To: design office
Subject: kick-off, fixed indoor vacuum circuit breaker

Builders of 12 kV indoor switchgear need a three-pole vacuum circuit breaker to bolt into their cubicles, to switch feeders and clear short circuits. We plan 1,000 a year. It is a mid-priced product: cost matters, but not ahead of reliable tripping.

Ratings
- 12 kV, 50 Hz; withstand 42 kV for one minute and 75 kV impulse.
- 1,250 A continuous, at most 220 W lost in all three poles.
- Breaks 25 kA and carries it for 4 s; 63 kA peak.
- Duty: open, 0.3 s, close-open, 180 s, close-open. Life 10,000 operations.
- Air clearance between phases and to earth at least 125 mm.

The cubicle (fixed)
- Four M12 bolts in two floor rails, 480 mm apart across and 366 mm front to back.
- Busbars 10 mm thick, phases 250 mm apart, NEMA four-hole pads (14.3 mm holes at 44.45 mm). Pad centres 253 and 627 mm above the rails; pad faces 202 mm in front of the front bolts.
- Room: 720 wide, 680 deep, 850 mm high. At most 180 kg.
- Indoors, down to -5 °C. The closed cubicle keeps people off live parts.

Operation
- 220 V DC station battery, fused at 6 A.
- It must open on command at any moment, even half-way through closing, and with the battery at 70% of its voltage.
- A closing command that is held must close it only once.
- Ready to close again within 15 s.
- With the battery dead, one person must be able to close and open it, pushing with no more than 250 N.

We have machining, sheet metal, welding, heat treatment, painting, vacuum brazing, glass and ceramic sealing, coil winding and a high-voltage laboratory. Suppliers offer castings, forgings, plastic and rubber mouldings, extrusions, ceramics, springs, gears and standard drives.

---

**Working back from the busbars**

The cubicle fixes most of the front. At a pitch of 250 with 125 of air, no pole may be wider than 125 over its live parts. I make the terminal brackets 104 wide. Their pivot pins stand out 1 at each side, which leaves 144.

Where does the drive go? Below the poles would be shallow and neat. But the lower pads sit 253 above the rails, and less half a pad and 125 of air that leaves about 90 of height. So the drive stands behind the poles in an earthed frame, and works the moving contacts from above.

Each pole hangs on two porcelain posts 145 long. A resin tube round each interrupter would also insulate it, but would shut in the heat. Open posts let air rise past the conductors. A 63 kA peak pushes the middle pole sideways with 2e-7 × 63,000² × 374/250 = 1,190 N, or 600 N a bracket. At 230 from the post's foot that is 138 N m, about 1 MPa in a foot 108 across, and 2 MPa in the hollow neck, 72 across.

**The current path**

The interrupter is 104 across and 238 long, with an 11 mm gap. Its envelope is sealing borosilicate at 5.0 ppm/K, fused to Kovar rings at 5.1. Ordinary 3.3 glass would crack at those seals. The ends are brazed in vacuum and then edge-welded into the rings, 21 from the glass. Spiral slots in the copper-chromium contacts drive the arc round their rims.

The copper stems are 28 across. Their weakest section is in the fixed one, beside the M16 thread for its terminal bolt: about 410 mm², so 3.0 A/mm². 25 kA for 4 s heats it by about 85 K from 20 °C, or 110 K from 90 °C. A pack of forty foils, 66.7 × 8, takes the stroke at 2.3 A/mm² in its free length.

The brackets are aluminium A356, which keeps mass down. One casting serves both terminals, so 6,000 a year share one gravity die, with draft inside and stock on the faces that are milled. Steel nut plates give the terminal bolts durable threads.

**How much work is a closing?**

Blow-off at 63 kA decides the contact force, and I aim for at least 2,000 N. Each insulating drive rod carries a spring that gives 1,070 N at touch and 1,580 N closed. The pole lever's ratio of about 1.75 makes that 2,750 N at the contacts.

Three contact springs take 30 J and the opening spring 32 J, in about 40 ms. A solenoid would need 62/0.04 = 1,550 W, or 7 A at perfect efficiency. Real ones draw several times that, and the 6 A fuse rules them out. So a motor charges a closing spring at leisure. It pushes with 740 N released and 2,370 N charged over 60 mm, which stores 93 J, 1.5 times the work.

The spring's crank needs about 53 N m. A bought 20 rpm gear motor through an 18:72 gear pair gives about 70 N m and turns the wheel once in 12 s. With the battery dead, a bar and a second pawl do the same in twelve strokes. 53 N m at a tooth 35 from the axis is 1,500 N. On the lever's 32 mm arm that is 48 N m, or 130 N at the grip. With friction I allow 200 N.

The motor's ratchet has one tooth, and a fixed ring lifts its pawl just past dead centre, so a motor that runs on can't force the closing latch. A sprag clutch holds the cam shaft where its overrun ends.

**Letting go at any moment**

If the cam drove the main shaft through a fixed follower, a trip half-way would have to turn the cam back against the closing spring. Instead the cam lifts a roller at a knee. One pair of links runs from the knee to the main shaft, the other to a trip latch. When the latch falls, the knee loses its footing, the roller leaves the cam wherever that stands, and the springs open the contacts. The cam's dwell holds the breaker closed while the spring is charged again, so the 0.3 s reclosing needs no motor.

The latch presses with some 1,000 N. Pulling a plain sear from under it takes 150 N at a friction of 0.15, all that I expect from the coil at full voltage. So it rests on a half shaft of 15.9 diameter, with a bite of 2. Turning that takes 1,000 × 0.15 × 7.9 = 1.2 N m, or 40 N on a 30 mm lever, and I allow 75 N with the return spring and drag. The coil draws 1.5 A. A stop screw keeps the latch from lifting while the cam pushes.

The auxiliary switch cuts the trip coil off while the breaker is open, so that a held command can't burn it. An ordinary contact may make only after the main contacts have touched, at 42 of the switch's 60 degrees, and an electric command would wait for it. So the switch is bought with a trip contact that makes at 15. The main shaft has then turned 7 of its 28.5 degrees, and the main contacts, which touch at 20, are still 7 mm apart. A command already held trips there.

Three rods and the opening spring load the main shaft with about 330 N m. The main link's line passes the axis at 56.5 mm, so that is 5.8 kN, 183 from one bearing and 415 from the other. It bends the 38.1 mm bar with 5,800 × 183 × 415/598 = 740 N m. With the rods' push and the torque that makes about 145 MPa. S355 yields at 345, and even a weld of class 36 bears 36 × 200^(1/3) = 210 MPa for 10,000 swings. An oil damper with a 26 mm bore brakes the last 10 mm that its arm on the shaft travels, at up to 110 bar, and a stop bolt ends it. A relay allows one closing per command, and a blocker bars the closing release while the breaker is closed.

**Making and assembling it**

At 1,000 a year, plate parts are laser-cut and round parts turned from bar. The frame is sawn channel and angle welded to folded sides. Cam, ratchets, rollers and link pins are case-hardened for 10,000 operations; latches and pawls are hardened where they bear. The guide bush, at 3,000 a year and with a key in its bore, is moulded. Motor, bearings, clutch, switches, relay and buffer are bought.

The frame is welded and painted first. The finished main shaft drops into open slots in its sides, then damper and stop follow. Next come the posts, and each pole with its interrupter, clamp, foil link, lever and drive rod. The mechanism is built on a bench, located by two pins, bolted in and linked to the shaft. The opening spring goes on slack and is drawn up by its bolt. Gap, overtravel and speeds are set before the cover goes on.

**Against the memo**

- Room, 720 × 680 × 850: met. 645 wide over the bearing bolts, 764 high, and 617 deep from terminal bolts to the stowed bar, or 627 with busbars fitted.
- Mass, at most 180 kg: met on estimate. The modules add up to 140 kg; small parts may bring it near 160. To be weighed.
- Fixing bolts and busbar pads: met, with bolts at 480 × 366 and pads at 253 and 627, 202 ahead of the front bolts.
- Clearance of 125: met in air, 144 between phases and about 142 to earth, from an outer drive rod's nut to the frame's side. Inside the drive rods, earthed steel comes nearer to live metal than that, but behind resin, 3 mm at its thinnest.
- 42 and 75 kV: to be tested, above all on those rods.
- Loss: to be tested. I expect 40 micro-ohms a pole, so 3 × 1,250² × 0.00004 = 188 W.
- 1,250 A continuous, 25 kA, 63 kA, switching duty and life: to be tested.
- Ready again: met, 12 s for a whole turn against 15.
- Hand force, at most 250 N: met on estimate, 200 N on the bar and at most 75 N on the buttons.
- 6 A fuse: to be tested with the motor's starting current. A coil takes 1.5 A and the running motor about 0.5 A.
- Trip at 70% voltage: missed once the winding is warm. I expect 90 N at 20 °C against 75 N needed, a thin margin. At 45 °C the resistance is up by a tenth, which leaves 90/1.1² = 74 N. The winding needs thicker wire, and then a test.
- Opening during closing: missed for an electric pulse that ends within the first 7 degrees of the main shaft's swing, the rest to be tested. The linkage and the trip button allow it at any point. The trip coil gets current once the main shaft has turned 7 degrees, 13 before the main contacts touch. A command given sooner trips there if it is still held; a pulse too short to last until then is lost. A relay that holds the command must be added. The early contact must also be tested to break the coil's 1.5 A of direct current as the damper slows the shaft, or a held command burns the coil.
- One closing per held command: met by the relay; to be proven on the first unit.
- -5 °C: to be tested, as cold oil stiffens the damper. The oil's grade must be chosen first.
- Cost: not costed; parts and labour are still to be priced.

Some weak spots stay open. After 3 mm of contact wear, and with flex in the linkage, the contact force falls to about 2,000 N, with nothing in hand for the springs' tolerance. Stiffer contact springs or a lower wear limit must be settled before release. The latch's stop screw has a gap of only 0.3 and needs careful setting. Each guide rod needs a shim peeled to fit. The pole side is open, so safety there rests on the cubicle.

design.py (build123d, millimetres) builds the pieces and their assembly, and ends with product, the parts list, where each made piece names the folder of its shop programs. Its other words: bodies: what moves as one, the first standing still; joins: how the copies of a body hold; joints: a tree, each at 0 in the pose drawn; stops: copies that meet at the end of a range; loops: pins that close a linkage; couples: gears, screws, belts and cables; followers: pushed along until they touch; springs: their two ends; order: each copy with the way it comes from, and how far; show: about six seconds of the product at work; stands: false if it is held, hung or bolted down; mounted: what a wall, door or bench holds; carries: the load of its use; yearly: how many are made in a year; spec: the ratings, loads, sizes and flows of such a product; drives: what moves each axis; tools: tool points with their payload; harnesses: wires and cables with their ends, holds and runs, cut to length; fills: oil, gas, sand, potting or vacuum in a vessel, not drawn. Part 1 of 7:

FILE: design.py
"""Fixed indoor three-pole vacuum circuit breaker, 12 kV 1250 A 25 kA, with a motor-charged, trip-free spring mechanism.

x runs along the main shaft from the middle pole, y from the frame's pole face to the operator's side, z up from the floor.
It stands open, with the closing spring charged. Pairs are (y, z); their angles count from +y towards +z.
"""
from math import acos, asin, atan2, cos, degrees, dist, radians, sin, sqrt, tan

from build123d import *


def polar(centre, radius, angle):
    return centre[0] + radius * cos(radians(angle)), centre[1] + radius * sin(radians(angle))


def heading(a, b):
    return degrees(atan2(b[1] - a[1], b[0] - a[0]))


def knee(a, to_a, b, to_b):
    """Where two links from a and b meet, right of the line from a to b."""
    span = dist(a, b)
    return polar(a, to_a, heading(a, b) - degrees(acos((to_a**2 + span**2 - to_b**2) / (2 * to_a * span))))


O = (0, 0)

# ---- Stock and fits
FOIL, THIN, PANEL, SHEET, PLATE, THICK, HEAVY, SLAB, BLOCK = 0.76, 1.21, 1.9, 3.42, 4.76, 6.35, 9.53, 15.88, 19.05
PLAY = 0.06  # running fit, off the shaft
END_PLAY, PRESS, SLIP, WELD_PLAY, LEAD_IN = 0.25, 0.04, 0.1, 0.2, 0.8
ROLLED_PLAY = 0.9  # end play where plate is left as rolled, 0.25 under to 0.75 over its size
CLEAR = {3: 3.4, 4: 4.5, 5: 5.5, 6: 6.6, 8: 9, 10: 11, 12: 13.5, 16: 17.5, 20: 22}
PITCHES = {3: 0.5, 4: 0.7, 5: 0.8, 6: 1, 8: 1.25, 10: 1.5, 12: 1.75, 16: 2, 20: 2.5}  # ISO 261, coarse
TAP_DRILL = {3: 2.5, 4: 3.3, 5: 4.2, 6: 5, 8: 6.8, 10: 8.5, 12: 10.2, 16: 14, 20: 17.5}
POINT, TAP_RUN_OUT = 0.3, 2  # a drill's point, in diameters; the plain hole under a blind thread, in pitches
HEX = {4: (7, 2.8), 5: (8, 3.5), 6: (10, 4), 8: (13, 5.3), 10: (16, 6.4), 12: (18, 7.5), 16: (24, 10), 20: (30, 12.5), 24: (36, 15)}  # ISO 4017: flats, head
THICK_WASHER = (4.3, 12, 1.6)  # DIN 7349
WASHER = {4: (4.3, 9, 0.8), 5: (5.3, 10, 1), 6: (6.4, 12, 1.6), 8: (8.4, 16, 1.6), 10: (10.5, 20, 2), 12: (13, 24, 2.5), 16: (17, 30, 3), 20: (21, 37, 3)}  # ISO 7089
LOCK_WASHER = {5: (5.1, 9.2, 1.2), 6: (6.1, 11.8, 1.6), 8: (8.1, 14.8, 2), 10: (10.2, 18.1, 2.2), 12: (12.2, 21.1, 2.5), 16: (16.2, 27.4, 3.5), 20: (20.2, 33.6, 4)}  # DIN 127 B
CONICAL_WASHER = {8: (8.4, 18, 2), 16: (17, 39, 4)}  # DIN 6796, pressed flat: at the stems' current joints
NUT_8, NUT_12, THIN_NUT_16, THIN_NUT_24 = 6.8, 10.8, 8, 12
FLANGE_NUT = {6: (6, 14.2, 1.1), 12: (12, 26, 1.8)}  # DIN 6923: height, flange, its rim
LOCK_NUT = {4: (3.2, 6.6, 5), 5: (4.7, 7.5, 6.2), 6: (5.2, 9.4, 7)}  # ISO 7040 and 10511: height of the hexagon, collar, height
CLINCH_HOLE, CLINCH_SHANK, CLINCH_BODY = 8.7, 0.9, (11, 4)  # self-clinching nut M6
PIN, CLIP_GROOVE, CLIP_D, CLIP_T, CLIP_SLOT = 12, 10, 20, 1.2, 1.25  # link pins, with DIN 6799 clips
CIRCLIPS = {18: (17, 1.3, 2.4, 3.9), 20: (19, 1.3, 2.6, 4), 30: (28.6, 1.6, 3.5, 5)}  # DIN 471: the groove's diameter and width, the ring's back and lugs
BOLT_EYE = (25, 14)  # DIN 444, M12: diameter, width

# ---- Frame
BASE_X, BASE_FRONT, BASE_REAR, BASE_H, BASE_FLANGE = 322, -163, 249, 50.8, 38.1
BASE_IN = BASE_X - BASE_FLANGE
FOOT_X, FOOT_EDGE, FOOT_SLOT = 240, 23, (20, 14)  # four M12 holding-down bolts
SIDE_X, DEPTH, HEIGHT, FLANGE_X, SIDE_BEND, FLANGE_DROP = 312, 238, 731, 280, 4, 19
SIDE_IN = SIDE_X - SHEET
SIDE_HOLES = [(32, 693, 20), (37, 613, 17), (201, 93, 42)]  # y, z, diameter: sling, interlock rod, control cable
SHAFT_SLOT = 32
RAIL_W, RAIL_H = 58, 55
BEAM_H, BEAM_D = 100, 44
POLE_MID, POST_SPAN = 440, 330
BEAM_Z = (POLE_MID - POST_SPAN / 2, POLE_MID + POST_SPAN / 2)
UPRIGHT, MECH_X, UPRIGHT_SPAN = 44.45, 48, 300
UPRIGHT_Z = [(BASE_H, BEAM_Z[0] - BEAM_H / 2), (BEAM_Z[0] + BEAM_H / 2, BEAM_Z[1] - BEAM_H / 2)]
MECH_BOLT_SPAN, MECH_BOLT_Z = 248, (148, 520)
MECH_PIN_Z = 540  # two pins place the mechanism under the main shaft, and carry the main link's 5.8 kN
GUSSET_X, GUSSET_L, GUSSET_H = 296, 56, 102
COVER_X, COVER_Z, COVER_FOLD = 305, (53, 700), 15
COVER_SCREWS = [(x, z) for x in (-293, 293) for z in (88, 388, 687)] + [(0, 687)]
EARTH = (-140, 28)  # x, z of the M12 earth bolt on the rear angle
FRAME_STUD, COVER_STUD, RING_TAG = (-10, 38), (-145, 140), 0.8  # x, z of the M6 studs of the cover's earth lead

# ---- Poles
PITCH = 250
POLES = (-PITCH, 0, PITCH)
POST_L = 145
POST_SHEDS = [(22, 65), (62, 62), (85, 55), (104, 49), (122, 44)]  # from the foot: place, radius
POST_FOOT, POST_HEAD = 54, 36  # radii
FOOT_INSERT, HEAD_INSERT = (20, 34, 42, 28), (16, 28, 35, 23)  # thread, diameter, length, depth of thread
INSERT_GROOVE = (6, 1.5)  # wide, deep; it lies its own width from the blind end
INSERT_PROUD = 0.5  # beyond the resin, so that the screw clamps metal only
CEMENT, POST_PAD, FOOT_PAD, HEAD_PAD = 3, 1, (35, 80), (29, 64)
BRACKET_W, BRACKET_L, BRACKET_H, BRACKET_CORNER = 104, 197, 115, (20, 14)
FACE_Y = -POST_L - BRACKET_L
WALL, FRONT_WALL, BACK_WALL, BACK_H, FLOOR, RECESS, LAND = 10, 23.5, 15, 96, 18, 6, 58
PAD, PAD_W, PAD_FROM, PAD_TOP = 26, 75, 24, 100  # the seat of nut plate and flexible link behind the terminal face
DRAFT, SKIM, CAST_STOCK, EDGE_R = 1.5, 1, 1.5, 1.5  # degrees; stock inside and outside; the terminal face's rim and the least cast corner
SEAT_BOSS, PAD_RECESS = 58, (15, 12)
PAD_CUTTER, SEAT_CUTTER, SEAT_W, SEAT_FROM_Z = 15.88, 19.05, 34, 23  # the seats inside are milled from the open side
WINDOWS = [[(FRONT_WALL, 22), (86, 22), (133, 94), (FRONT_WALL, 94)], [(110, 22), (182, 22), (182, 69), (140, 69)]]
TERMINAL_Z, TERMINAL_PITCH, TERMINAL_HOLE = 62, 44.45, 14.3  # NEMA CC 1 four-hole pad; its bolts reach through a bar of 10
TERMINAL_HOLES = [(u * TERMINAL_PITCH / 2, v * TERMINAL_PITCH / 2) for u in (-1, 1) for v in (-1, 1)]
NUT_PLATE, NUT_PLATE_T = 70, 12.7
BRACE_L, BRACE_D, BRACE_WAIST, BRACE_X, BRACE_Y = 250, 31, 28, 27, 36
BRACE_RIBS, BRACE_RIB_PITCH, BRACE_RIB_FROM, BRACE_RIB_D = 6, 8, 26, 32
BRACE_INSERT, BRACE_SEAT = (10, 18, 50, 19), 11
BRACKET_Z = (POLE_MID - BRACE_L / 2, POLE_MID + BRACE_L / 2)
BRACKET_TOP = BRACKET_Z[1] + BRACKET_H
POST_Z = (POST_SPAN - BRACE_L) / 2
BOTTLE_Y, BOTTLE_Z = -230, 437
GUIDE_Y, GUIDE_SCREW_Y = (-32, 16), (-22, 5)  # from the stem
WALL_X, GUIDE_SCREW_DEPTH = (BRACKET_W - WALL) / 2, 15
ROD_BUSH, PIVOT_BUSH = (16, 18, 10), (12, 14, 15)  # ISO 3547 wrapped bushes

# ---- Interrupter; heights from its middle
GAP = 11
GLASS_R, GLASS_WALL, GLASS_END, GLASS_MOUTH = 52, 4, 98, 47
GLASS_GRADE = "Kovar sealing borosilicate 8250"  # 5.0 ppm/K to Kovar's 5.1 leaves 3 MPa in the seals; grade 3.3 would crack there
RING_T, RING_BORE, RING_TABS, RING_TAB = PANEL, 94, 8, (10, 13)
DIMPLE_D, DIMPLE_H, DIMPLE_Z = 3.5, 0.6, 8.3  # the vapour shield is staked into a hole in each tab
CAP_R, CAP_END, CAP_HOLE, DRAW_R = 46, 119, 34, 4
SEAL_WALL, LIP_T, LIP_L, LIP_SUNK = 2, 1, 5, 3  # a seal ring has two thin lips: one yields with the glass that it is sunk in, and one is welded to the cap
SEAL_FROM, LIP_R = GLASS_END - LIP_SUNK, [CAP_R - (SEAL_WALL - side * LIP_T) / 2 for side in (-1, 1)]
VENT_R, VENT_D, TUBE_D, TUBE_HOLE, TUBE_WALL = 32, 5.2, 5, 5.1, 0.6  # the pumping tube and its way through the end shield
TUBE_OUT, TUBE_ROOM = 22, 11  # it is pinched 13 beyond the terminal disc, and ends sheltered in a hole of the lower bracket
CAP_IN = CAP_END - PANEL
SHIELD_R, SHIELD_END, SHIELD_NECK = 42, 63, 40
SHIELD_WALL = [(SHIELD_NECK, -SHIELD_END), (SHIELD_NECK, 8 - SHIELD_END), (SHIELD_R, 14 - SHIELD_END)]
SHIELD_WALL += [(r, -z) for r, z in reversed(SHIELD_WALL)]
END_SHIELD_R, END_SHIELD_H, END_SHIELD_HOLE, END_SHIELD_BEND, END_SHIELD_LIP = 38, 36, 53, 2.5, 42
STEM_SHIELD_R, STEM_SHIELD_H = 30, 48
STEM_D, COLLAR_D, COLLAR_END, SPIGOT = 28, 40, 41, (20, 3)
CONTACT_D, CONTACT_T, CONTACT_SLOTS, CONTACT_SLOT_W, CONTACT_DISH = 58, 12, 4, 4, (16, 2)
CONTACT_SPIRAL = [(14, 0), (22, 42), (32, 80)]  # radius and angle along a slot
STEM_THREADS = {"fixed": (16, 38), "moving": (12, 28)}  # thread, depth
DISC_D, GETTER = 56, (34, 48, 0.5)
CONTACT_BACK = GAP / 2 + CONTACT_T
BELLOWS_D, BELLOWS_BORE = 50, 36
BELLOWS_FROM = COLLAR_END + FOIL
FIXED_END = BOTTLE_Z - BRACKET_Z[0] + RECESS
BUSH_Z, BUSH_D, BUSH_FLANGE, BUSH_REACH, BUSH_PCD, BUSH_ROOT = CAP_END + THICK, CAP_HOLE - 0.2, (58, 3), 18, 47, 0.8
BUSH_SCREWS = [polar(O, BUSH_PCD / 2, 45 + 90 * k) for k in range(4)]
STEM_KEY, KEYWAY_FROM = (6, 2), 100  # against twisting the bellows
STEM_TOP, STEM_SHIM = 624, (13, 24, 1)  # the shim is peeled, between 1.4 and 0.5, until the tightened guide rod's eye stands square
ROD_FOOT = STEM_TOP + STEM_SHIM[2]
CLAMP_W, CLAMP_H, CLAMP_Y, CLAMP_NECK, CLAMP_SHOULDER, CLAMP_SLIT = 66.675, 25.4, (-26, 32), 44, 8, 2
CLAMP_BOLT_Y, FLEX_BOLT_X, FLEX_BOLT_DEPTH = 23, 21, 18
CLAMP_Z = STEM_TOP - CLAMP_H / 2
FLEX_W, FLEX_T, FLEX_FOILS, FLEX_TOP, FLEX_BEND, FLEX_LAP = CLAMP_W, 8, 40, 684, 22, PAD_W / 2
FLEX_SPAN, PAD_BOLT_Z = BOTTLE_Y + CLAMP_Y[0] - FACE_Y - PAD, BRACKET_Z[1] + TERMINAL_Z
GUIDE_ROD_D, GUIDE_ROD_TOP, STEM_PIN_Z = 16, 701, 642
GUIDE_ROD_EYE, GUIDE_ROD_STUD, STUD_RELIEF = 22, 24, (9.4, 4)  # DIN 76 relief: diameter, length

# ---- Pole levers, drive rods and main shaft
PIVOT, LEVER_ARM, LEVER_OPEN, LEVER_SWING, LEVER_W, FORK = (-183, 655), 88, 93, 14, 25, 17
LEVER_HUB, BRACKET_PIVOT = 19, (PIVOT[0] - FACE_Y, PIVOT[1] - BRACKET_Z[1])
SLIDE_D, SLIDE_W, SLIDE_L, SLOT_WALL, SLOT_ENDS = 18, 16, 5.4, 6, (5, -10.5)  # the slide blocks on the stem's pin, and their slot from its place
SHAFT, SHAFT_D, CRANK_ARM, CRANK_OPEN, SWING, CRANK_FORK, ARM_HUB = (97, 666), 38.1, 60, 88, 28.5, 24, 24
LEVER_PIN, CRANK_PIN = polar(PIVOT, LEVER_ARM, LEVER_OPEN), polar(SHAFT, CRANK_ARM, CRANK_OPEN)
ROD_L, ROD_ANGLE = dist(LEVER_PIN, CRANK_PIN), heading(LEVER_PIN, CRANK_PIN)


def wipe_at(swing):
    """How far the contact springs are pressed when the main shaft has turned so far."""
    return max(0, ROD_L - dist(polar(PIVOT, LEVER_ARM, LEVER_OPEN + LEVER_SWING), polar(SHAFT, CRANK_ARM, CRANK_OPEN + swing)))


WIPE = wipe_at(SWING)  # 7.6 in the rod, 4.3 at the contacts; flex and play take 0.8 of that, and wear may take 3
ROD_FROM, ROD_CONE, ROD_TO, ROD_D, ROD_BELL = 48, (160, 182), 206, 49, 61  # along the rod from the lever's pin
ROD_RIBS, ROD_RIB_PITCH, ROD_RIB_FROM, ROD_RIB_DEPTH = 10, 9, 66, 2.5
ROD_INSERT, TAIL_D, TAIL_FROM, TAIL_HEAD, TAIL_SLOT = (12, 21.5, 45, 26), 18, 156, 21.5, 10
SPRING_FROM, SEAT_FROM, SEAT_D, SEAT_T, SEAT_NECK, SEAT_FLATS, SEAT_END = 182, 240, 56.5, 5, 28, 24, ROD_L + 12
TAIL_CLIP = SEAT_END + END_PLAY  # a circlip keeps seat and spring on the rod while the crank's pin is out
CONTACT_SPRING = dict(wire=7, outer=52, active_coils=4, free_length=74)  # 1070 N at touch, 1580 N closed
JOURNAL, BEARING_D, BEARING_W = 30, 55, 13  # 6006
HOUSING_R, HOUSING_PCD, HOUSING_LIP, BEARING_SEAT = 42, 90, 48, BEARING_D - PRESS / 2
HOUSING_PIN, HOUSING_PIN_R = (6, 24), 35  # two locate each housing of the cam shaft, and carry its 5 kN
BEARING_FLOAT, FLOATING_SEAT, SHAFT_SEAT = 3, BEARING_D + PLAY / 2, JOURNAL + 0.015  # the left bearing slides either way in its housing; m5 under the inner rings
SHOULDER_X = SIDE_IN - BEARING_FLOAT - BEARING_W
DRIVE_ARM, ARM_OPEN, ARM_NOSE, LINK_X, STOP_X, SPRING_ARM_X = 60, -14, 14, 116, -140, -183
DRIVE_PIN = polar(SHAFT, DRIVE_ARM, ARM_OPEN)

# ---- Opening spring, stop and damper
NEEDLES = (PIN, 16, 10)  # HN1210, in both rollers
DAMPER_ARM, SPRING_ARM, ROLLER_D, ROLLER_BORE = 55, 110, 22, NEEDLES[1] - PRESS / 2
DAMPER_PIN, OPENING_PIN = polar(SHAFT, DAMPER_ARM, ARM_OPEN), polar(SHAFT, SPRING_ARM, ARM_OPEN)
SHELF_Z, SHELF_X, SHELF_Y, SHELF_T, SHELF_NOTCH = BEAM_Z[1] - BEAM_H / 2, -122, (12, 184), 12.7, 12
STRUT_X, STRUT_HEAD, STOP_BOLT = -160, 64, 100
DAMPER_D, DAMPER_BORE, DAMPER_H, DAMPER_FLOOR, DAMPER_STROKE, DAMPER_ROD = 37.5, 26, 68, 29, 10, 12
PISTON_T, DAMPER_WELL, WELL_D, DAMPER_PLUG, DAMPER_LID, DAMPER_FLATS = 6, 8.5, 18, 15, 7, 32
PISTON_COLLAR, OIL_ROOM = (16, 10), (24, 6)  # the room in the cap keeps the raised piston under oil
DAMPER_FLARE, FLARE_FROM, DAMPER_BAR = 0.35, 34.5, 110
VALVE_DISC, VALVE_ROOM, PORT, PORTS = (12.3, 25, FOIL), 1.6, 3, [polar(O, 10.5, 60 * k) for k in range(6)]
PISTON_TAIL, ORIFICE, ORIFICE_Z = VALVE_ROOM + CLIP_SLOT + 2, 1.4, 8
DAMPER_THREAD, DAMPER_RELIEF, DAMPER_RING = (30, 1.5), 3, (30.2, 36, 2)  # DIN 7603 copper ring
DAMPER_UNDERCUT, DAMPER_FOOT = DAMPER_H - DAMPER_PLUG - 0.5, (10, 12.5)
SEAL_GROOVE, SEAL_DEPTH = (15.3, 2.8), 5  # squeezes an O-ring 12 x 2 by 16%
DAMPER_SPRING = dict(wire=1.2, outer=16, active_coils=4, free_length=29)
OPENING_X, STRAP_W, STRAP_L, STRAP_REACH, STRAP_EDGE, STRAP_BEND = SPRING_ARM_X, 40, 165, 19, 15, 9
HEEL_Y = BASE_REAR - BASE_H  # the rear angle's upright leg
STRAP_BOLT = (HEEL_Y - WASHER[12][2], EARTH[1])  # the washer keeps the spring clear of the cover
STRAP_TOP, OPENING_ANCHOR, TENSION_BOLT = STRAP_BOLT[1] + STRAP_L, (STRAP_BOLT[0] + STRAP_REACH, 240), 130  # the bolt lets the spring down, and sets the speeds
OPENING_SPRING = dict(wire=6, outer=40, active_coils=48, free_length=350)  # 400 N open, 780 N closed: 1.05 m/s over the contacts' first 6 mm

# ---- Mechanism
MECH_IN, MECH_REAR, MECH_Z, MECH_FLANGE = 204, 226, (70, 600), 46
MECH_L, MECH_R = MECH_X - MECH_IN / 2, MECH_X + MECH_IN / 2
OUT_L, OUT_R = MECH_L - PLATE, MECH_R + PLATE
BAR, BRIGHT_BAR, BAR_THREAD, COLLAR_W, COLLAR_OD = 16, 15.875, (8, 19), 10, 30
BAR_SEAT, BAR_SPIGOT = 12, 4.5  # the loaded bars sit in reamed holes, so that their bolts only clamp
SHAFT_BUSH, BUSH_PROUD = (16, 18, 15), 0.5  # ISO 3547; its outer end carries the return spring
COIL_L, COIL_ARBOR, TANG, TANG_HOLE, TANG_AT = 10, 18.5, 4.5, 2, (12.5, 0)
RETURN_SPRING = dict(wire=1.6, mean=24, turns=3, length=COIL_L, end=2.4, tang=TANG_AT[0], preload=60)  # as fitted, with 0.3 N m; 45 degrees more close its bore to 21.4
RESET_SPRING = dict(wire=3.2, mean=30, turns=6, length=29, end=4.8, tang=16.3, preload=80)  # 2.7 N m; the trip latch's weight and the half shaft's drag take 0.9
RESET_HOLE, RESET_WAY, RESET_ARBOR = 4, 22, (24, 29.2)
CAM = (150, 385)
CAM_SHAFT_D, CAM_HUB, SHAFT_FLAT, PILOT, SPACER, SPACER_D, CENTRE_HOLE = 36, 44, 17, 18, 3, 37.5, 5
KEY, KEY_L = (8, 7, 4), 25  # DIN 6885: wide, high, deep in the shaft
KEYWAY_TOP = JOURNAL / 2 + KEY[1] - KEY[2] + 0.3
MAIN_LINK, GUIDE_LINK, LINK_NOSE = 234, 56, 12
CAM_T, LINK_T, LATCH_T = 12.7, 4.5, 9.2  # links and trip latch are ground; the main links stay astride the cam, 2 clear of each side
LATCH_PIVOT, LATCH_ARM, LATCH_SET, LATCH_SWING, LATCH_HEEL, LATCH_HUB = (78, 498), 61, -89, 35, 14, 16
LATCH_PIN = polar(LATCH_PIVOT, LATCH_ARM, LATCH_SET)
CAM_RISE, CAM_SKEW, NOTCH_PLAY, LINK_STUD = 160, 0.5, 1, 202  # the turn of the cam that closes the breaker


def knee_at(swing):
    """The cam's roller, with the trip latch set and the main shaft turned so far."""
    return knee(LATCH_PIN, GUIDE_LINK, polar(SHAFT, DRIVE_ARM, ARM_OPEN + swing), MAIN_LINK)


def swing_at(turn):
    """The cam's harmonic law, skewed so that the contacts meet as it slows and their springs are pressed on a gentle slope."""
    idle, part = degrees(NOTCH_PLAY / DRIVE_ARM), min(turn, CAM_RISE) / CAM_RISE
    return (SWING + idle) * (1 - cos(radians(180 * part * (1 + CAM_SKEW * (1 - part))))) / 2 - idle


KNEE, KNEE_CLOSED = knee_at(0), knee_at(SWING)
CAM_R, NOSE_R, NOTCH_R = dist(CAM, KNEE_CLOSED) - ROLLER_D / 2, 2.5, ROLLER_D / 2 + NOTCH_PLAY
CAM_NOSE = knee(CAM, CAM_R - NOSE_R, KNEE, NOTCH_R + NOSE_R)  # the middle of the round between dwell and notch; the closed roller stands 6 before it
RELEASE_Y, TRIP_Z, CLOSE_Z = 190, 545, 465
TRIP, CLOSE = (RELEASE_Y, TRIP_Z), (RELEASE_Y, CLOSE_Z)
LATCH_RIM, HALF_SHAFT_EDGE = 120.8, 134  # the half shaft stands 2 inside the latch's rim, and lets it go after 15 of its 21 degrees
CROSS_PIN, CROSS_PIN_L = 4, 28
RELEASE_ARM, RELEASE_NOSE, RELEASE_STROKE, RELEASE_OUT = 30, 6, 11, 41
RELEASES = [(OUT_L - RELEASE_OUT, CLOSE_Z), (OUT_R + RELEASE_OUT, TRIP_Z)]  # x, z: closing, trip
POT_D, POT_L, POT_BORE, POT_SEAT, POT_END, POT_NOSE, POT_Y, POT_LIP = 56, 64, 49, 52, 7, 14, 162, (1, 2.2)
CORE_D, CORE_IN, CORE_FLANGE, CORE_WELL, PUSH_ROD, ROD_SEAT, ROD_GROOVE = 23.7, 20, (30, 3), 9, 5, 12, (4, 0.75)
POLE_TIP, POLE_CONE, POLE_DEPTH, LINER_D, LINER_BORE = 13, 30, 8, 25.4, 24  # coned poles pull hardest where the stroke begins
BOBBIN_D, BOBBIN_FLANGE, WINDING_D, WRAP_D, LEAD_HOLE = 29, 1.5, 47, 48, (9, 34)  # the leads' hole: diameter, from the seat
LEAD_BUSH, LEAD_PITCH = (5.2, 12, 12), 2.6  # bore, head, length outside the pot
NOSE_THREAD, WINDING = (16, 1.5), dict(turns=4300, wire=0.28)
PLUNGER_SPRING = dict(wire=0.6, outer=8, active_coils=10, free_length=34)
BUTTON_D, BUTTON_STEM, BUTTON_GUIDE = 22, 12, (16, 2)  # guide: length, flange
MODULE, WHEEL_TEETH, PINION_TEETH, GEAR_X, GEAR_W, BACKLASH = 2, 72, 18, -43, 18, 0.3
MOTOR = (CAM[0], CAM[1] - MODULE * (WHEEL_TEETH + PINION_TEETH) / 2)
MOTOR_D, MOTOR_L, GEARBOX_L, MOTOR_SHAFT, MOTOR_BOSS, MOTOR_PCD = 62, 180, 75, 14, 32, 52
MOTOR_X, MOTOR_OPENING, MOTOR_FLANGE, MOTOR_EAR, EAR_WAY = OUT_L - PLATE, 63, 68, 44, -22  # motor, flange and pinion come out as one
PINION_HUB, MOTOR_FLAT, PILOT_BEARING = (28, 9), 5.5, (24, 16)
RATCHET_TEETH, RATCHET_R, RATCHET_ROOT, RATCHET_T, PAWL_X = 24, 40, 35, 15.4, 7
RATCHET_FACE = PAWL_X + HEAVY
RATCHET_X = (RATCHET_FACE - 2 * RATCHET_T, RATCHET_FACE)
TOOTH, FIRST_TOOTH, LAST_TOOTH, TOOTH_GAP = 360 / RATCHET_TEETH, 7, 14, 3  # the hand pawl leaves its last tooth 2 degrees short of the closing latch
SHORT_PAWL, LONG_PAWL, HAND_REACH, HAND_LEAN, HOLD_TOOTH = 45, 90, 68, 8, 150
HOLD_PAWL = polar(polar(CAM, RATCHET_ROOT, HOLD_TOOTH), LONG_PAWL, HOLD_TOOTH + 90)
HOLD_LAG = (HOLD_TOOTH - FIRST_TOOTH) % TOOTH  # the holding pawl drops in so far ahead of the closing latch, and rests on the next tooth's back
HOLD_R = RATCHET_ROOT * RATCHET_R * sin(radians(TOOTH)) / (RATCHET_ROOT * sin(radians(HOLD_LAG)) + RATCHET_R * sin(radians(TOOTH - HOLD_LAG)))
HANDLE, HANDLE_ARM, HANDLE_SWING, HANDLE_REACH, HANDLE_X, SOCKET = (192, 306), (32, 210), 30, 56, PAWL_X + HEAVY + COIL_L, (13, 38)
HAND_PAWL = polar(HANDLE, *HANDLE_ARM)
LIFTER_D, PAWL_TAIL, TAIL_NOSE, PAWL_LIFT = 39, (26, 210), 3, 9.5  # the lifter throws the motor's pawl out 5 degrees past dead centre, 3 short of the closing latch
LIFTED_TAIL = polar((RATCHET_ROOT, SHORT_PAWL), PAWL_TAIL[0], PAWL_TAIL[1] + PAWL_LIFT - 90)  # from the cam shaft, with the driven tooth along y
DRIVE_TOOTH = heading(CAM, knee(HANDLE, LIFTER_D / 2 + TAIL_NOSE, CAM, dist(O, LIFTED_TAIL))) - heading(O, LIFTED_TAIL)
DRIVE_PAWL, DRIVE_WAY = polar(polar(CAM, RATCHET_ROOT, DRIVE_TOOTH), SHORT_PAWL, DRIVE_TOOTH + 90), DRIVE_TOOTH - 90 + PAWL_LIFT
DRIVE_PAWL_X = GEAR_X + GEAR_W + COIL_L
HOLD_WAY, HAND_WAY = heading(HOLD_PAWL, polar(CAM, HOLD_R, HOLD_TOOTH)), heading(HAND_PAWL, knee(CAM, RATCHET_ROOT, HAND_PAWL, HAND_REACH))
HANDLE_TAIL, HANDLE_TAIL_W = 146, 16  # it lies on a bar of its own, and strikes the holding pawl's collar at the end of a stroke
TAIL_WAY = heading(HANDLE, HOLD_PAWL) + degrees(asin((COLLAR_OD + HANDLE_TAIL_W) / 2 / dist(HANDLE, HOLD_PAWL))) + HANDLE_SWING
HANDLE_REST = polar(polar(HANDLE, HANDLE_TAIL, TAIL_WAY), (HANDLE_TAIL_W + BRIGHT_BAR) / 2, TAIL_WAY + 90)
STOP_ROLLER_R, STOP_ROLLER_D, STOP_ROLLER_SHANK = 28, 16, 8
STOP_ROLLER_ANGLE = heading(CAM, CLOSE) + degrees(acos(STOP_ROLLER_R / dist(CAM, CLOSE)))
STOP_ROLLER = polar(CAM, STOP_ROLLER_R, STOP_ROLLER_ANGLE)
PROP_X, PROP_REACH, PROP_WAY, PROP_BITE = RATCHET_X[1] + 7, dist(CLOSE, STOP_ROLLER) - STOP_ROLLER_D / 2, heading(CLOSE, STOP_ROLLER), 4
ANCHOR, ANCHOR_BAR, ANCHOR_D, THROW, PAST_CENTRE, SPRING_PIN = (105, 95), 28.575, 25, 30, 8, 20
EYE_BUSH, EYE_D, EYE_W, CRANK_T = (20, 23, 15), 36, 16, 25.4
THROW_ANGLE = heading(CAM, ANCHOR) - PAST_CENTRE
THROW_PIN = polar(CAM, THROW, THROW_ANGLE)
SHAFT_END = OUT_R + BEARING_W + SPACER + CRANK_T
THROW_X, CLOSING_X, CRANK_BORE = SHAFT_END - SLAB, 236, JOURNAL - PRESS / 2
KEY_X = (RATCHET_FACE - RATCHET_T, LINK_X + 10, SHAFT_END - CRANK_T / 2)
CLOSING_SPRING = dict(wire=9, outer=65, active_coils=14, free_length=259)  # it pushes: 740 N at rest, 2370 N and 575 MPa charged; 93 J
CLOSING_L, CLOSING_WAY = dist(ANCHOR, THROW_PIN), heading(ANCHOR, THROW_PIN)
SPRING_FLANGE, SPRING_SPIGOT, EYE_FLANGE, EYE_BOSS = CLOSING_SPRING["outer"], (46, 8), 24, (24, 48)  # the spring's seats; on the eye, lengths from its pin
GUIDE_THREAD, GUIDE_THREAD_END, GUIDE_TUBE, GUIDE_FLOOR, GUIDE_DRILL, GUIDE_VENT = (24, 1.5), 80, (22, 210), 100, 15.5, 4  # from the anchor bar
NUT_FROM, NUT_FLANGE, SPANNER_HOLE = 60, 8, (5, 8)  # the spring nut sets the closing speed; run down 28, it leaves the released spring slack
SPRING_ROD_STUD, SPRING_ROD_END = (12, 18), 160
CLOSING_SEATS = [polar(ANCHOR, reach, CLOSING_WAY) for reach in (NUT_FROM + NUT_FLANGE, CLOSING_L - EYE_FLANGE)]
TIE_BARS = [LATCH_PIVOT, HOLD_PAWL, HANDLE, HANDLE_REST]
FLAG_REACH, FLAG_W, FLAG_FACE, CHARGE_FLAG_X, CHARGE_FLAG_R, CHARGE_FLAG_T = 127, 30, (-54, 28), 48, 72, 12.7
FLAG_X = STOP_X + SLAB / 2
POSITION_WINDOW, CHARGE_WINDOW = (FLAG_X + 7, FLAG_X + FLAG_W - 2, 645, 662), (CHARGE_FLAG_X - 1, CHARGE_FLAG_X + CHARGE_FLAG_T + 1, CAM[1] - 12, CAM[1] + 12)
FACE_BAR_Z, FACE_X, FACE_SCREW_X = (84, 588), (-122, 218), 70
PANE, PANE_CORNER, PANE_SCREW = (62, 34, 2), 3, 24  # behind the cover, so that no finger reaches a flag
PANES = [((x0 + x1) / 2, (z0 + z1) / 2) for x0, x1, z0, z1 in (POSITION_WINDOW, CHARGE_WINDOW)]
PANE_SCREWS = [(x + side * PANE_SCREW, z) for x, z in PANES for side in (-1, 1)]

# ---- Gear guard, operations counter and charging bar
GUARD = [(74, 47), (18, 75), (-31, 75), (-75, 31), (-75, -20), (-24, -113), (74, -113)]  # its folded edges, from the cam shaft
GUARD_DEPTH, GUARD_FOOT, GUARD_FEET = 54, 19, {3: (-88, 5), 5: (45, -127)}  # the edges that have a foot, and its screw
COUNTER_W, COUNTER_H, COUNTER_Y, COUNTER_FOOT, COUNTER_EARS, COUNTER_FIGURES = 44, 30, (-29, 14), (64, 2), 54, (5, 6, 9)  # figures: count, pitch, height
COUNTER = (80, MECH_REAR - BRIGHT_BAR / 2, FACE_BAR_Z[1] + BRIGHT_BAR / 2)  # between its screws, on the upper face bar
COUNTER_AXIS, COUNTER_ARM, COUNTER_STROKE, LINK_STUD_D = (-19, 16), (57, 8, 1.5), 30, 12
COUNTER_SHAFT, COUNTER_PIN = (COUNTER[1] + COUNTER_AXIS[0], COUNTER[2] + COUNTER_AXIS[1]), polar(KNEE, LINK_STUD, heading(KNEE, DRIVE_PIN))
COUNTER_DOWN = heading(COUNTER_SHAFT, COUNTER_PIN) + degrees(asin((LINK_STUD_D + COUNTER_ARM[1]) / 2 / dist(COUNTER_SHAFT, COUNTER_PIN)))
COUNTER_WINDOW = (COUNTER[0] - 18, COUNTER[0] + 18, COUNTER_SHAFT[1] - 7, COUNTER_SHAFT[1] + 7)
HAND_BAR, HAND_GRIP, HAND_BAR_X, HOLDERS = (12.7, 400), (12.3, 19, 100), -200, [(-100, 180), (70, 180)]  # twelve strokes, of 200 N at most, charge the spring
HOLDER_W, HOLDER_T, HOLDER_REACH = 12, 0.6, 13

# ---- The trip latch's stop and buffer, and the cam shaft's backstop
LATCH_FACE = heading(LATCH_PIVOT, TRIP) + degrees(asin((LATCH_HEEL + BRIGHT_BAR / 2) / dist(LATCH_PIVOT, TRIP)))
LATCH_CORNER = LATCH_FACE - degrees(asin(LATCH_HEEL / LATCH_RIM))
LATCH_BACK = [polar(O, LATCH_HEEL, LATCH_CORNER + 90), polar(O, LATCH_RIM - 22, LATCH_CORNER + 12)]  # its upper edge, from the pivot
STOP_REACH, STOP_GAP, STOP_OUT, STOP_SCREW = 60, 0.3, 42, (8, 65)  # along that edge; the gap leaves the half shaft 0.5 to turn back in
STOP_WAY, LATCH_LIFT = heading(*LATCH_BACK) + 90, degrees(STOP_GAP / (STOP_REACH + STOP_SCREW[0] / 2))
STOP_TIP = polar(polar(polar(LATCH_PIVOT, LATCH_HEEL, LATCH_CORNER + 90), STOP_REACH, STOP_WAY - 90), STOP_GAP, STOP_WAY)
STOP_BAR, STOP_BAR_D, STOP_BAR_FLAT = polar(STOP_TIP, STOP_OUT, STOP_WAY), 25.4, (11, 18)  # the lock nut's flat: from the axis, long
BUFFER_D, BUFFER_H, BUFFER_STUD, BUFFER_BAR_T, BUFFER_CHEEK_T = 40, 25, (8, 12), 12.7, 7.94  # 10 J press it in by 5, with 5 kN; the latch has 7 to spare
BUFFER_BOLTS, BUFFER_EDGE = [(66, 436), (66, 466)], 12
FALLEN_KNEE = knee(DRIVE_PIN, MAIN_LINK, CAM, CAM_R + ROLLER_D / 2)  # tripped, with the roller beside the cam's dwell
FALLEN_PIN = knee(LATCH_PIVOT, LATCH_ARM, FALLEN_KNEE, GUIDE_LINK)
BUFFER_WAY = heading(LATCH_PIVOT, FALLEN_PIN) - degrees(acos((LATCH_HUB - LINK_NOSE) / LATCH_ARM))  # square to the flank of the latch's arm
BUFFER = polar(FALLEN_PIN, LINK_NOSE + BUFFER_H, BUFFER_WAY)
BACKSTOP_D, BACKSTOP_W, BACKSTOP_FIT, BACKSTOP_HUB, BACKSTOP_SLOT = 62, 16, 0.02, 86, 3  # CSK30, pressed n6 and N6: it holds the shaft where its overrun ends, so that no pawl takes a recoil
BACKSTOP_X = RATCHET_FACE + 14

# ---- Closing interlock
DOWEL, LINK_DOWEL, INTERLOCK_ARM, BLOCKER_PLAY, LATCH_SPACER = (8, 24), 78, (36, 100), 1.2, (20, 20)  # the play is less than the closing latch's bite
BLOCKER_X, INTERLOCK_X = LINK_X - LATCH_T / 2 - LATCH_SPACER[1] - END_PLAY - THICK, 76
PRESSER, CATCH = polar(KNEE, LINK_DOWEL, heading(KNEE, DRIVE_PIN)), polar(CLOSE, *INTERLOCK_ARM)
BLOCKER_DOWN, BLOCKER_UP = (heading(LATCH_PIVOT, pin) - degrees(asin(DOWEL[0] / 2 / dist(LATCH_PIVOT, pin))) for pin in (PRESSER, CATCH))

# ---- Switches and control panel
LOBE_X, LOBE_BASE, LOBE_NOSE, LOBE_LAG = 82, 28, 4, 5  # the motor stops just past dead centre
LIMIT_W, LIMIT_DEEP, LIMIT_BODY, LIMIT_HOLES, LIMIT_AXIS, LIMIT_FREE, LIMIT_ROLLER, LIMIT_ROOM = 31, 30, (-55, 12), 20, 12.5, 31, 11, 38  # EN 50047
LIMIT = (LOBE_X, CAM[0] - LIMIT_AXIS, CAM[1] - LOBE_BASE - LIMIT_FREE)
LIMIT_ENTRY = (LOBE_X, LIMIT[1] + LIMIT_DEEP / 2, LIMIT[2] + LIMIT_BODY[0])
LOBE = polar(O, LOBE_BASE, LOBE_LAG - 90)
LIMIT_PRESSED = sqrt((LOBE_NOSE + LIMIT_ROLLER / 2) ** 2 - LOBE[0] ** 2) - LOBE[1] - LOBE_BASE - LIMIT_ROLLER / 2
SWITCH_FOOT, SWITCH_SETTING = [(-22, -38), (-22, -11)], 2  # its slots set where the motor stops
CHECK_L, CHECK_T, CHECK_BODY, CHECK_HOLES, CHECK_TAGS = 49.2, 17.4, (-10, 14), (-12.7, 12.7), 20  # the latch switch, from the middle of its screws
CHECK_PLUNGER, CHECK_AXIS, CHECK_TIP, CHECK_TRAVEL, CHECK_SPACER = 7, 10.6, 20.2, 2, (4.3, 8, 16)  # it opens in the closing shaft's first 2.5 degrees
CHECK, CHECK_X = (RELEASE_Y - CROSS_PIN / 2 - CHECK_TIP, CLOSE_Z + RELEASE_ARM + CHECK_AXIS), OUT_R + CHECK_SPACER[2]
FINGER_X, FINGER_L = CHECK_X + CHECK_T / 2, 45
AUX, AUX_W, AUX_WAFERS, AUX_WAFER, AUX_END, AUX_SCREW, AUX_TERMINAL, AUX_SQUARE = (150, 578), 44, 4, 9, 2.5, 14, 9, 7
AUX_L, AUX_CRANK, AUX_LINK, AUX_EYE, AUX_THREAD = AUX_WAFERS * AUX_WAFER + 2 * AUX_END, 30, 90, 8, 12
AUX_PIN = knee(AUX, AUX_CRANK, DRIVE_PIN, AUX_LINK)  # 60 degrees for the main shaft's swing
AUX_CRANK_X = OUT_L - AUX_L - 2
AUX_LINK_X = AUX_CRANK_X - HEAVY - END_PLAY
STUD_X, ROTOR_END = AUX_LINK_X - SHEET - END_PLAY, OUT_L - AUX_CRANK_X + HEAVY - 0.3
CARRIER_Y, CARRIER_Z, CARRIER_FLANGE, CARRIER_SCREWS = 120, (122, 244), 30, [(100, 136), (100, 200)]
DIN_X, DIN_Z, DIN_SCREWS, DIN_FROM, CONTROL_TERMINALS = (-47, 143), 150, (-25, 125), -43, 14
END_STOP, TERMINAL = (8, 44, 26, 20, 30), (5.2, 47.7, 31.5, 33.4, 42)  # wide; high and deep at shoulders and nose
RELAY, VARISTORS, MCB = (35, 85, 44, 45, 60), (17.5, 85, 44, 45, 60), (35.6, 85, 44, 45, 68)
DIN_ROW = [END_STOP, RELAY, VARISTORS, MCB, *[TERMINAL] * (CONTROL_TERMINALS + 1), END_STOP]
DIN_PLACES = [DIN_FROM + sum(unit[0] for unit in DIN_ROW[:k]) + DIN_ROW[k][0] / 2 for k in range(len(DIN_ROW))]
RAIL_WINDOW = (*DIN_X, DIN_Z - 50, DIN_Z + 50)  # in the face plate, which stays on with its buttons while the terminals are wired
TOGGLE_WINDOW = (DIN_PLACES[3] - 22, DIN_PLACES[3] + 22, DIN_Z - 22, DIN_Z + 22)  # in the cover, so that the motor is switched off before that is unscrewed
LANE_Y, LANE_TIES, TRUNK_Z, TRUNK_TIES, TIE_HOLE = 92, {-1: (530, 450, 375, 290), 1: (478, 400, 285)}, 228, (-5, 52, 125), 5.5
RELAY_PINS, LIMIT_PINS = ("A1", "A2", "12", "11", "14"), ("11", "12", "21", "22", "33", "34")  # EN 50005: 1 and 2 break, 3 and 4 make
AUX_PINS = ("11", "12", "23", "24", "33", "34", "41", "42", "53", "54", "61", "62", "73", "74", "81", "82")
GROMMET, GROMMET_HOLE, INLET, INLET_THREAD = (136, TRUNK_Z), 25.4, (185, 106), (25, 1.5)


# ---- Sketches that several pieces share
def outline(points, plane=Plane.XY):
    """A closed outline; a third number rounds that corner."""
    with BuildSketch(plane) as sketch:
        Polygon(*[p[:2] for p in points], align=None)
        for u, v, radius in (p for p in points if len(p) == 3):
            fillet(sketch.vertices().sort_by_distance((u, v, 0))[0], radius)
    return sketch.sketch


def section(points):
    """Half the section (radius, height) of a round piece."""
    return outline(points, Plane.XZ)


def steps(start, *lands, bore=0):
    """Half the section of a stepped piece; each land is (diameter, the height at which it ends)."""
    points = [(bore / 2, start)]
    for d, end in lands:
        points += [(d / 2, points[-1][1]), (d / 2, end)]
    return section(points + [(bore / 2, points[-1][1])])


def web(a, ra, b, rb):
    """Two round ends and the tangents between them."""
    way, spread = heading(a, b), degrees(acos((ra - rb) / dist(a, b)))
    with BuildSketch() as sketch:
        with BuildLine():
            ThreePointArc(polar(a, ra, way + spread), polar(a, ra, way + 180), polar(a, ra, way - spread))
            Line(polar(a, ra, way - spread), polar(b, rb, way - spread))
            ThreePointArc(polar(b, rb, way - spread), polar(b, rb, way), polar(b, rb, way + spread))
            Line(polar(b, rb, way + spread), polar(a, ra, way + spread))
        make_face()
    return sketch.sketch


def rounds(d, places=(O,), plane=Plane.XY):
    with BuildSketch(plane) as sketch:
        with Locations(*places):
            Circle(d / 2)
    return sketch.sketch


def patch(u0, u1, v0, v1, plane=Plane.XY, radius=0):
    return outline([(u, v, radius) if radius else (u, v) for u, v in ((u0, v0), (u1, v0), (u1, v1), (u0, v1))], plane)


def angle_section(u, v, wall, plane, bend=0):
    """An angle with its heel at the origin and legs to u and v; with bend, folded at that inner radius."""
    tu, tv = wall * u / abs(u), wall * v / abs(v)
    heel, throat = ((0, 0, bend + wall), (tu, tv, bend)) if bend else (O, (tu, tv))
    return outline([heel, (u, 0), (u, tv), throat, (tu, v), (0, v)], plane)


def cup_section(hole, radius, height, wall, bend):
    return section([(hole / 2, 0), (radius, 0, bend + wall), (radius, height), (radius - wall, height), (radius - wall, wall, bend), (hole / 2, wall)])


def keyed_bore(d=JOURNAL):
    with BuildSketch() as sketch:
        Circle(d / 2)
        add(patch(0, KEYWAY_TOP, -KEY[0] / 2, KEY[0] / 2))
    return sketch.sketch


def tooth_gaps(teeth):
    """What lies round involute teeth of 20 degrees, thinned by half of the backlash; one tooth points along x."""
    pitch = MODULE * teeth / 2
    base, root, tip = pitch * cos(radians(20)), pitch - 1.25 * MODULE, pitch + MODULE + 0.2
    involute = lambda r: degrees(tan(acos(base / r)) - acos(base / r))
    half = lambda r: 90 / teeth - degrees(BACKLASH / 4 / pitch) + involute(pitch) - involute(max(r, base))
    flank = [max(root - 0.5, base), pitch, tip]
    with BuildSketch() as tooth:
        with BuildLine():
            for side in (-1, 1):
                ThreePointArc(*[polar(O, r, side * half(r)) for r in flank])
            ThreePointArc(*[polar(O, tip, side * half(tip)) for side in (-1, 0, 1)])
            Polyline(*[polar(O, r, side * half(flank[0])) for r, side in ((flank[0], -1), (root - 1, -1), (root - 1, 1), (flank[0], 1))])
        make_face()
    with BuildSketch() as sketch:
        Circle(tip + 1)
        Circle(root, **CUT)
        with PolarLocations(0, teeth):
            add(tooth.sketch, **CUT)
    return sketch.sketch


def rims(part, *circles):
    """The round edges about z, each by its diameter and height."""
    return [e for e in part.edges().filter_by(GeomType.CIRCLE) if any(dist((2 * e.radius, *e.arc_center), (d, 0, 0, z)) < 0.005 for d, z in circles)]


def tapped_hole(d, deep):
    """A blind thread from z = 0 downward, with the tap drill's run-out and point."""
    core, floor = TAP_DRILL[d], -deep - TAP_RUN_OUT * PITCHES[d]
    with BuildPart() as hole:
        revolve(section([O, (d / 2, 0), (d / 2, -deep), (core / 2, -deep), (core / 2, floor), (0, floor - POINT * core)]))
    return hole.part


def slot(a, b, width, plane=Plane.XY):
    with BuildSketch(plane) as sketch:
        add(web(a, width / 2, b, width / 2))
    return sketch.sketch


def level(z):
    return Plane.XY.offset(z)


def across(y):
    """The plane of (x, z) at y; it faces -y."""
    return Plane.XZ.offset(-y)


def bolt_circle(centre, first):
    return [polar(centre, HOUSING_PCD / 2, first + 120 * k) for k in range(3)]


def housing_pins(centre, first):
    return [polar(centre, HOUSING_PIN_R, first + side * 60) for side in (-1, 1)]


CUT = dict(mode=Mode.SUBTRACT)
THROUGH = dict(amount=1000, both=True, mode=Mode.SUBTRACT)
MOTOR_SCREWS = [polar(MOTOR, MOTOR_PCD / 2, 45 + 90 * k) for k in range(4)]
FLANGE_SCREWS = [polar(MOTOR, side * MOTOR_EAR, EAR_WAY) for side in (-1, 1)]
BAR_END = tapped_hole(*BAR_THREAD)


# ---- Frame
def channel(flange, length):
    with BuildPart() as part:
        extrude(patch(0, flange, 0, BASE_H, Plane.XZ), length / 2, both=True)
        extrude(patch(PLATE, flange, PLATE, BASE_H - PLATE, Plane.XZ), **THROUGH)  # even flanges and square roots, as in stock
    return part.part


def make_base_channel():
    return channel(BASE_FLANGE, BASE_REAR - BASE_FRONT)


def make_cross_channel():
    """Carries the lower uprights; it opens towards the poles."""
    return channel(BASE_H, 2 * BASE_IN)


def make_front_angle():
    with BuildPart() as part:
        extrude(angle_section(-BASE_H, BASE_H, PLATE, Plane.YZ), BASE_IN, both=True)  # square root and toes, as in stock
        with BuildSketch():
            with Locations(*[(x, FOOT_EDGE - BASE_H) for x in (-FOOT_X, FOOT_X)]):
                SlotOverall(*FOOT_SLOT)
        extrude(amount=PLATE, **CUT)
    return part.part


def make_rear_angle():
    with BuildPart() as part:
        add(make_front_angle())
        extrude(rounds(CLEAR[12], [(-EARTH[0], EARTH[1]), (-OPENING_X, STRAP_BOLT[1])], Plane.XZ), **THROUGH)
        extrude(rounds(CLEAR[6], [(-FRAME_STUD[0], FRAME_STUD[1])], Plane.XZ), **THROUGH)
    return part.part


def make_right_side():
    flange, outer = FLANGE_X - SIDE_X, SIDE_BEND + SHEET
    with BuildPart() as part:
        extrude(outline([(flange, 0), (0, 0, outer), (0, DEPTH, outer), (flange, DEPTH), (flange, DEPTH - SHEET), (-SHEET, DEPTH - SHEET, SIDE_BEND),
                         (-SHEET, SHEET, SIDE_BEND), (flange, SHEET)], level(BASE_H)), HEIGHT - BASE_H)
        extrude(outline([(flange, HEIGHT - FLANGE_DROP), (-outer, HEIGHT), (flange, HEIGHT)], Plane.XZ), -SHEET, **CUT)  # clears the drive rod
        with BuildSketch(Plane.YZ):
            add(web(SHAFT, SHAFT_SLOT / 2, (SHAFT[0], HEIGHT), SHAFT_SLOT / 2))
            add(rounds(CLEAR[10], bolt_circle(SHAFT, 30)))
            for y, z, d in SIDE_HOLES:
                add(rounds(d, [(y, z)]))
        extrude(amount=-SHEET, **CUT)
        extrude(rounds(CLINCH_HOLE, [(x - SIDE_X, z) for x, z in COVER_SCREWS if x > 0], across(DEPTH)), SHEET, **CUT)
    return part.part


def make_left_side():
    with BuildPart() as part:
        add(make_right_side())
        mirror(about=Plane.YZ, mode=Mode.REPLACE)
    return part.part


def make_top_rail():
    with BuildPart() as part:
        extrude(angle_section(-RAIL_W, -RAIL_H, SHEET, Plane.YZ, SIDE_BEND), FLANGE_X, both=True)
        extrude(patch(-SIDE_IN, SIDE_IN, -RAIL_W, -SIDE_BEND - SHEET - 2), -SHEET)
        extrude(rounds(CLINCH_HOLE, [(x, z - HEIGHT) for x, z in COVER_SCREWS if x == 0], Plane.XZ), SHEET, **CUT)
    return part.part


def make_beam():
    h = BEAM_H / 2
    with BuildPart() as part:
        extrude(outline([(BEAM_D, -h), (0, -h, 2 * PLATE), (0, h, 2 * PLATE), (BEAM_D, h), (BEAM_D, h - PLATE), (PLATE, h - PLATE, PLATE),
                         (PLATE, PLATE - h, PLATE), (BEAM_D, PLATE - h)], Plane.YZ), SIDE_IN, both=True)
        for side in (-1, 1):  # the web lies flush between the flanges of the sides
            extrude(patch(side * FLANGE_X, side * SIDE_X, 0, 2.5 * PLATE), **THROUGH)
        extrude(rounds(CLEAR[20], [(x, 0) for x in POLES], Plane.XZ), **THROUGH)
    return part.part

def upright(tier, side):
    (low, high), bolt = UPRIGHT_Z[tier], side * (MECH_BOLT_SPAN - UPRIGHT_SPAN) / 2
    with BuildPart() as part:
        extrude(angle_section(-side * UPRIGHT, -UPRIGHT, PLATE, Plane.XY), high - low)
        extrude(rounds(CLEAR[12], [(bolt, MECH_BOLT_Z[tier] - low)], Plane.XZ), PLATE, **CUT)
        if tier:
            extrude(rounds(DOWEL[0], [(bolt, MECH_PIN_Z - low)], Plane.XZ), PLATE, **CUT)
    return part.part


def make_lower_left_upright():
    return upright(0, -1)


def make_lower_right_upright():
    return upright(0, 1)


def make_upper_left_upright():
    return upright(1, -1)


def make_upper_right_upright():
    return upright(1, 1)


def make_gusset():
    with BuildPart() as part:
        extrude(outline([O, (0, GUSSET_H), (-3, GUSSET_H), (-GUSSET_L, 3), (-GUSSET_L, 0)]), PLATE / 2, both=True)
    return part.part


def make_shelf():
    """Carries the damper and the open stop."""
    front, rear = SHELF_Y
    notch = OPENING_X + OPENING_SPRING["outer"] / 2 + 6
    with BuildPart() as part:
        extrude(outline([(-SIDE_IN, front), (SHELF_X, front), (SHELF_X, rear, 8), (notch, rear, 4), (notch, rear - SHELF_NOTCH, 5), (-SIDE_IN, rear - SHELF_NOTCH)]), -SHELF_T)
        extrude(rounds(CLEAR[10], [(SPRING_ARM_X, DAMPER_PIN[0])]), **THROUGH)
        extrude(rounds(12, [(STOP_X, DRIVE_PIN[0])]), **THROUGH)
    return part.part


def make_shelf_strut():
    """Takes the blows of damper and stop down to the lower beam."""
    front, rear, high = SHELF_Y[0], SHELF_Y[1] - SHELF_NOTCH, SHELF_Z - SHELF_T - UPRIGHT_Z[1][0]
    with BuildPart() as part:
        extrude(outline([(front, 0), (BEAM_D, 0), (rear, high - 14, 10), (rear, high), (rear - STRUT_HEAD, high), (front, 24, 10)]), THICK / 2, both=True)
    return part.part


def make_cover():
    """The operator's panel."""
    low, high = COVER_Z
    with BuildPart() as part:
        extrude(patch(-COVER_X, COVER_X, low + 3 * PANEL, high, Plane.XZ, 3), PANEL)
        extrude(angle_section(-COVER_FOLD, COVER_FOLD, PANEL, Plane.YZ.shift_origin((0, 0, low)), PANEL), FLANGE_X - 2, both=True)
        extrude(rounds(CLEAR[6], COVER_SCREWS + [COVER_STUD], Plane.XZ), PANEL, **CUT)
        extrude(rounds(BUTTON_D + 6, [(x, z - RELEASE_ARM) for x, z in RELEASES], Plane.XZ), PANEL, **CUT)
        extrude(patch(HANDLE_X - 3, HANDLE_X + BLOCK + 3, HANDLE[1] - 28, HANDLE[1] + 28, Plane.XZ, 3), PANEL, **CUT)
        extrude(rounds(CLEAR[4], HOLDERS + PANE_SCREWS, Plane.XZ), PANEL, **CUT)
        for window in (POSITION_WINDOW, CHARGE_WINDOW, COUNTER_WINDOW, TOGGLE_WINDOW):
            extrude(patch(*window, Plane.XZ, 3), PANEL, **CUT)
    return part.part


def make_window_pane():
    long, high, thick = PANE
    with BuildPart() as part:
        with BuildSketch():
            RectangleRounded(long, high, PANE_CORNER)
        extrude(amount=thick)
        extrude(rounds(CLEAR[4], [(-PANE_SCREW, 0), (PANE_SCREW, 0)]), **THROUGH)
    return part.part


# ---- Poles
def make_post_insulator():
    """Its ends are ground flat, and its sockets sanded for the cement."""
    head = POST_L - POST_PAD
    points = [(POST_FOOT, POST_PAD), (POST_FOOT, 7, 3)]
    for (at, radius), (following, smaller) in zip(POST_SHEDS, POST_SHEDS[1:] + [(POST_L, POST_HEAD + 8)]):
        root = smaller - 8
        points += [(radius, at - 5, 3.5), (radius, at + 4, 3.5), (root, min(at + 16, following - 10), 2)]
        points += [(root, following - 6, 2)] if following < POST_L else [(root, head)]
    with BuildPart() as part:
        revolve(section(socket(FOOT_INSERT)[::-1] + points + [(r, POST_L - z, *corner) for r, z, *corner in socket(HEAD_INSERT)]))
    return part.part


def socket(sizes):
    """The room for an insert and its cement, from the mouth to the axis."""
    _, d, length, _ = sizes
    return [(d / 2 + CEMENT, POST_PAD), (d / 2 + CEMENT, length + CEMENT, CEMENT), (0, length + CEMENT)]


def insert_blank(sizes):
    """Grooved and knurled, so that cement or resin keys into it; the mouth lies on z = 0."""
    (_, d, length, _), (wide, deep) = sizes, INSERT_GROOVE
    with BuildPart() as part:
        revolve(steps(0, (d, length - 2 * wide), (d - 2 * deep, length - wide), (d, length)))
        chamfer(rims(part, (d, length)), deep)
    return part.part


def insert(sizes):
    with BuildPart() as part:
        add(insert_blank(sizes))
        add(tapped_hole(sizes[0], sizes[3]), rotation=(180, 0, 0), **CUT)
    return part.part


def cement(sizes):
    with BuildPart() as part:
        revolve(section([(0, POST_PAD), *socket(sizes)]))
        add(insert_blank(sizes), **CUT)
    return part.part
